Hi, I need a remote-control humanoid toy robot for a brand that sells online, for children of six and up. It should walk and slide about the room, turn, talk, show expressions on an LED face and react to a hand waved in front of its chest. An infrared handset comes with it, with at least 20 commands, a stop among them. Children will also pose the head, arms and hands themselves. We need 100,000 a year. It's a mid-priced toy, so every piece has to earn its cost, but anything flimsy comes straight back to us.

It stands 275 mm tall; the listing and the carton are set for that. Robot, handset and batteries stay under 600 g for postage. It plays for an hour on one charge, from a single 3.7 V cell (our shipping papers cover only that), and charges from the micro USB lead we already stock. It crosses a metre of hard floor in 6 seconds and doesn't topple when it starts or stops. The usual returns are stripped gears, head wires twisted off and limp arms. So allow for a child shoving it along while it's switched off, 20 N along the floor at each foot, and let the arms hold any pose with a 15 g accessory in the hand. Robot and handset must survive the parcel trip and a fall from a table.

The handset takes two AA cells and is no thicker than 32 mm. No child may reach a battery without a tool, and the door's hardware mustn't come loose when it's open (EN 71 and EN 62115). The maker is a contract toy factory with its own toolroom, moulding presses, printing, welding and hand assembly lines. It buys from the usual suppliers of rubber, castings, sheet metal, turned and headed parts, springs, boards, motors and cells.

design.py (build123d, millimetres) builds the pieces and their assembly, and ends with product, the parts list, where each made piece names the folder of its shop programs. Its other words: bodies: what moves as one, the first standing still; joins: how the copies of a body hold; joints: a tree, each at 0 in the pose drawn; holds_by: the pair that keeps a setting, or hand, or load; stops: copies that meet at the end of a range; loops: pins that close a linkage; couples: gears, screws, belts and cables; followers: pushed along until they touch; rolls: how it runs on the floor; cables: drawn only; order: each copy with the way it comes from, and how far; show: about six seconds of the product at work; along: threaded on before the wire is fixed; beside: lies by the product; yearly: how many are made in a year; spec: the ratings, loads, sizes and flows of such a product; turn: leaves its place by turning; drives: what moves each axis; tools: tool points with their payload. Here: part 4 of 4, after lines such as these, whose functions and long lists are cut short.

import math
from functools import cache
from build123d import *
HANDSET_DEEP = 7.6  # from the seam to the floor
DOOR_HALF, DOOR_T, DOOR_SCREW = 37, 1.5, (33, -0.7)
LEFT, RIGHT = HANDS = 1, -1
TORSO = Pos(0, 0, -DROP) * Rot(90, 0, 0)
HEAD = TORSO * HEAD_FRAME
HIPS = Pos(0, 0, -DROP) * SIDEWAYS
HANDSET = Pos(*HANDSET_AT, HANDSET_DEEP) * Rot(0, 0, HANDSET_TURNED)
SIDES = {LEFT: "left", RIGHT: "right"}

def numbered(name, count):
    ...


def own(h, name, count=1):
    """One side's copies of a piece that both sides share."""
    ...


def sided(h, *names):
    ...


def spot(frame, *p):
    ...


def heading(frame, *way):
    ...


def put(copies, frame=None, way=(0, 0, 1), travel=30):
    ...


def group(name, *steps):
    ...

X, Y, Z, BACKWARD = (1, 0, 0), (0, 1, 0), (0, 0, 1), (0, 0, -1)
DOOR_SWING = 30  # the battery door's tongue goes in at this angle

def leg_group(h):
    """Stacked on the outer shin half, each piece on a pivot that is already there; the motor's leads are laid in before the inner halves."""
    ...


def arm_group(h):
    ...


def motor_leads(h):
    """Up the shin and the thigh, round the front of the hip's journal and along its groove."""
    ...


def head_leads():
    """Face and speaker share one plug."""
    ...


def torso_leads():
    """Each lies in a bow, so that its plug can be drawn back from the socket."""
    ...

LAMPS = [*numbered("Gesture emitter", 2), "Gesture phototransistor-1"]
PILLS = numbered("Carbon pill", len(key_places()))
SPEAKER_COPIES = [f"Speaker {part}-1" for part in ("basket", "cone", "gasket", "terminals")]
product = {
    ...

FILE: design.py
    # VBAT: the lithium cell, 3.7 V, 2 A at most, behind its own protection board; red, white (thermistor) and black leads to J1 of the main board.
    # VBUS: 5 V, 0.3 A, from the micro USB socket J2 to the TP4056 charger.
    # +3V3: 20 mA, from an MCP1700, for the controller, the sound memory and the power button's pull-up.
    # +3V3_SW: 30 mA, from an AP2112K that the controller enables, for infrared receiver and gesture sensor on J6; one line for each emitter.
    # Motors: one DRV8833 bridge each, limited to 0.74 A, on J3 and J4; a pair of leads runs along the hip's groove, through thigh and knee.
    # No brake, no encoder. The bridges' duty ramps over 0.25 s: 0.9 m/s2, half of what would lift the idlers.
    # Face: VBAT, 25 mA, and a serial line; speaker: PAM8302; both from J5 through the neck.
    # The handset's stop key stops both bridges. The power button or a plugged-in charger switches off: bridges, amplifier and +3V3_SW are
    # shut down and both controllers sleep, which leaves about 12 uA.
    # Rolling takes 0.2 A a motor, 0.52 A with face, sensors and sound: 69 minutes. At the bridges' limit and full volume it is 1.8 A.
    # Handset: two AA cells, 3 V, 0.1 A, on four contacts under its board.
    # The leads' plugs, and the hot-melt that holds the leads at motors and speaker, aren't drawn
    "cables": [*motor_leads(LEFT), *motor_leads(RIGHT), *head_leads(), *torso_leads()],
    "order": [
        put("Torso front-1"), put("Waist trim-1", TORSO), put(["Sensor bezel-1", "Power button-1"], TORSO, BACKWARD),
        put(["Chest window-1", "Neck pad-1"], TORSO, BACKWARD),
        group("sensors", put("Sensor board-1"), put(["Power switch-1", "Power switch plunger-1"], TORSO), put(LAMPS, TORSO)),
        put("@sensors", TORSO, BACKWARD, 40), put(numbered("Sensor board screw", 2), TORSO, BACKWARD),
        group("cell", put("Cell holder-1"), put("Cell pad-1", TORSO), put("Lithium cell-1", TORSO)),
        put("@cell", TORSO, BACKWARD, 40), put(numbered("Holder screw", 2), TORSO, BACKWARD),
        group("whole head",
              put("Head front-1"), put("Visor-1", HEAD, BACKWARD, 40), put("Face mask-1", HEAD, BACKWARD),
              put("Face board-1", HEAD, BACKWARD), put(numbered("Face board screw", 2), HEAD, BACKWARD),
              put(numbered("Ear disc", 2), HEAD, BACKWARD),
              group("nape", put("Head back-1"), put(SPEAKER_COPIES, HEAD, Z, 35)), put("@nape", HEAD, BACKWARD),
              put(numbered("Head screw", 2), HEAD, BACKWARD, 40)),
        put("@whole head", HEAD, BACKWARD, 70),
        *(step for h in HANDS for step in (arm_group(h), put(f"@{SIDES[h]} arm", TORSO, BACKWARD, 100))),
        group("legs",
              put("Hip block right-1"), put("Rocker-1", HIPS, Z, 50), put("Hip block left-1", HIPS, Z, 40),
              put(numbered("Hip block screw", 2), HIPS, Z, 40),
              *(step for h in HANDS for step in (leg_group(h),
                                                 put(f"@{SIDES[h]} leg", HIPS, (0, 0, h), 50),
                                                 put(own(h, "Hip screw"), HIPS, (0, 0, h)),
                                                 put(sided(h, "Thigh panel"), HIPS, (0, 0, h), 15)))),
        put("@legs", TORSO, BACKWARD, 100),
        put("Main board-1", TORSO, BACKWARD, 40), put(numbered("Main board screw", 3), TORSO, BACKWARD),  # then all five plugs go in
        group("back", put("Torso back-1"), put("Back loop-1", TORSO, BACKWARD), put(numbered("Loop screw", 2), TORSO, Z, 35)),
        put("@back", TORSO, BACKWARD, 50), put(numbered("Torso screw", 3), TORSO, BACKWARD, 40),
        group("handset",
              put("Handset top-1"), group("mat", put("Keypad-1"), put(PILLS, HANDSET, BACKWARD, 5)), put("@mat", HANDSET, BACKWARD),
              group("keys", put("Key board-1"), put("Handset lamp-1", HANDSET),
                    put(["Handset emitter-1", *numbered("Cell contact", 4)], HANDSET, BACKWARD)),
              put("@keys", HANDSET, BACKWARD), put(numbered("Key board screw", 2), HANDSET, BACKWARD),
              group("tray", put("Handset bottom-1"), put("Door insert-1", HANDSET, BACKWARD)),
              put("@tray", HANDSET, BACKWARD), put(numbered("Handset screw", 4), HANDSET, BACKWARD),
              put(numbered("AA cell", 2), HANDSET, BACKWARD), put("Retaining washer-1", HANDSET, BACKWARD),
              {**put("Battery door-1", HANDSET, (math.cos(math.radians(DOOR_SWING)), 0, -math.sin(math.radians(DOOR_SWING)))),
               "turn": {"at": spot(HANDSET, -DOOR_HALF, 0, -HANDSET_DEEP), "axis": heading(HANDSET, *Y), "angle": DOOR_SWING}},
              put("Door screw-1", HANDSET, BACKWARD)),
        put("@handset", HANDSET, Z, 40),
    ],
    "show": [
        {"light": True, "seconds": 0.4},
        {"move": {"left knee": -30, "roll": 30}, "seconds": 1},
        {"move": {"left knee": 6, "roll": 60}, "seconds": 1},
        {"move": {"left knee": -12, "roll": 180}, "seconds": 1.2},
        {"move": {"neck": 35, "left shoulder spread": 70, "left shoulder swing": 20, "right shoulder swing": 80, "left elbow": -45,
                  "right elbow": -35, "left wrist": 90, "right wrist": 60, "left fingers": -33, "right fingers": -23}, "seconds": 1.2},
        {"move": {"neck": -30, "left shoulder spread": 0, "right shoulder spread": 60, "left shoulder swing": 60, "right shoulder swing": 0,
                  "left elbow": 10, "right elbow": 15, "left wrist": 0, "right wrist": 0, "left fingers": 0, "right fingers": 10},
         "seconds": 1.2},
    ],
    "spec": {"grams": 520, "size": [None, None, 275], "volts": 3.7, "run_hours": 1},
}
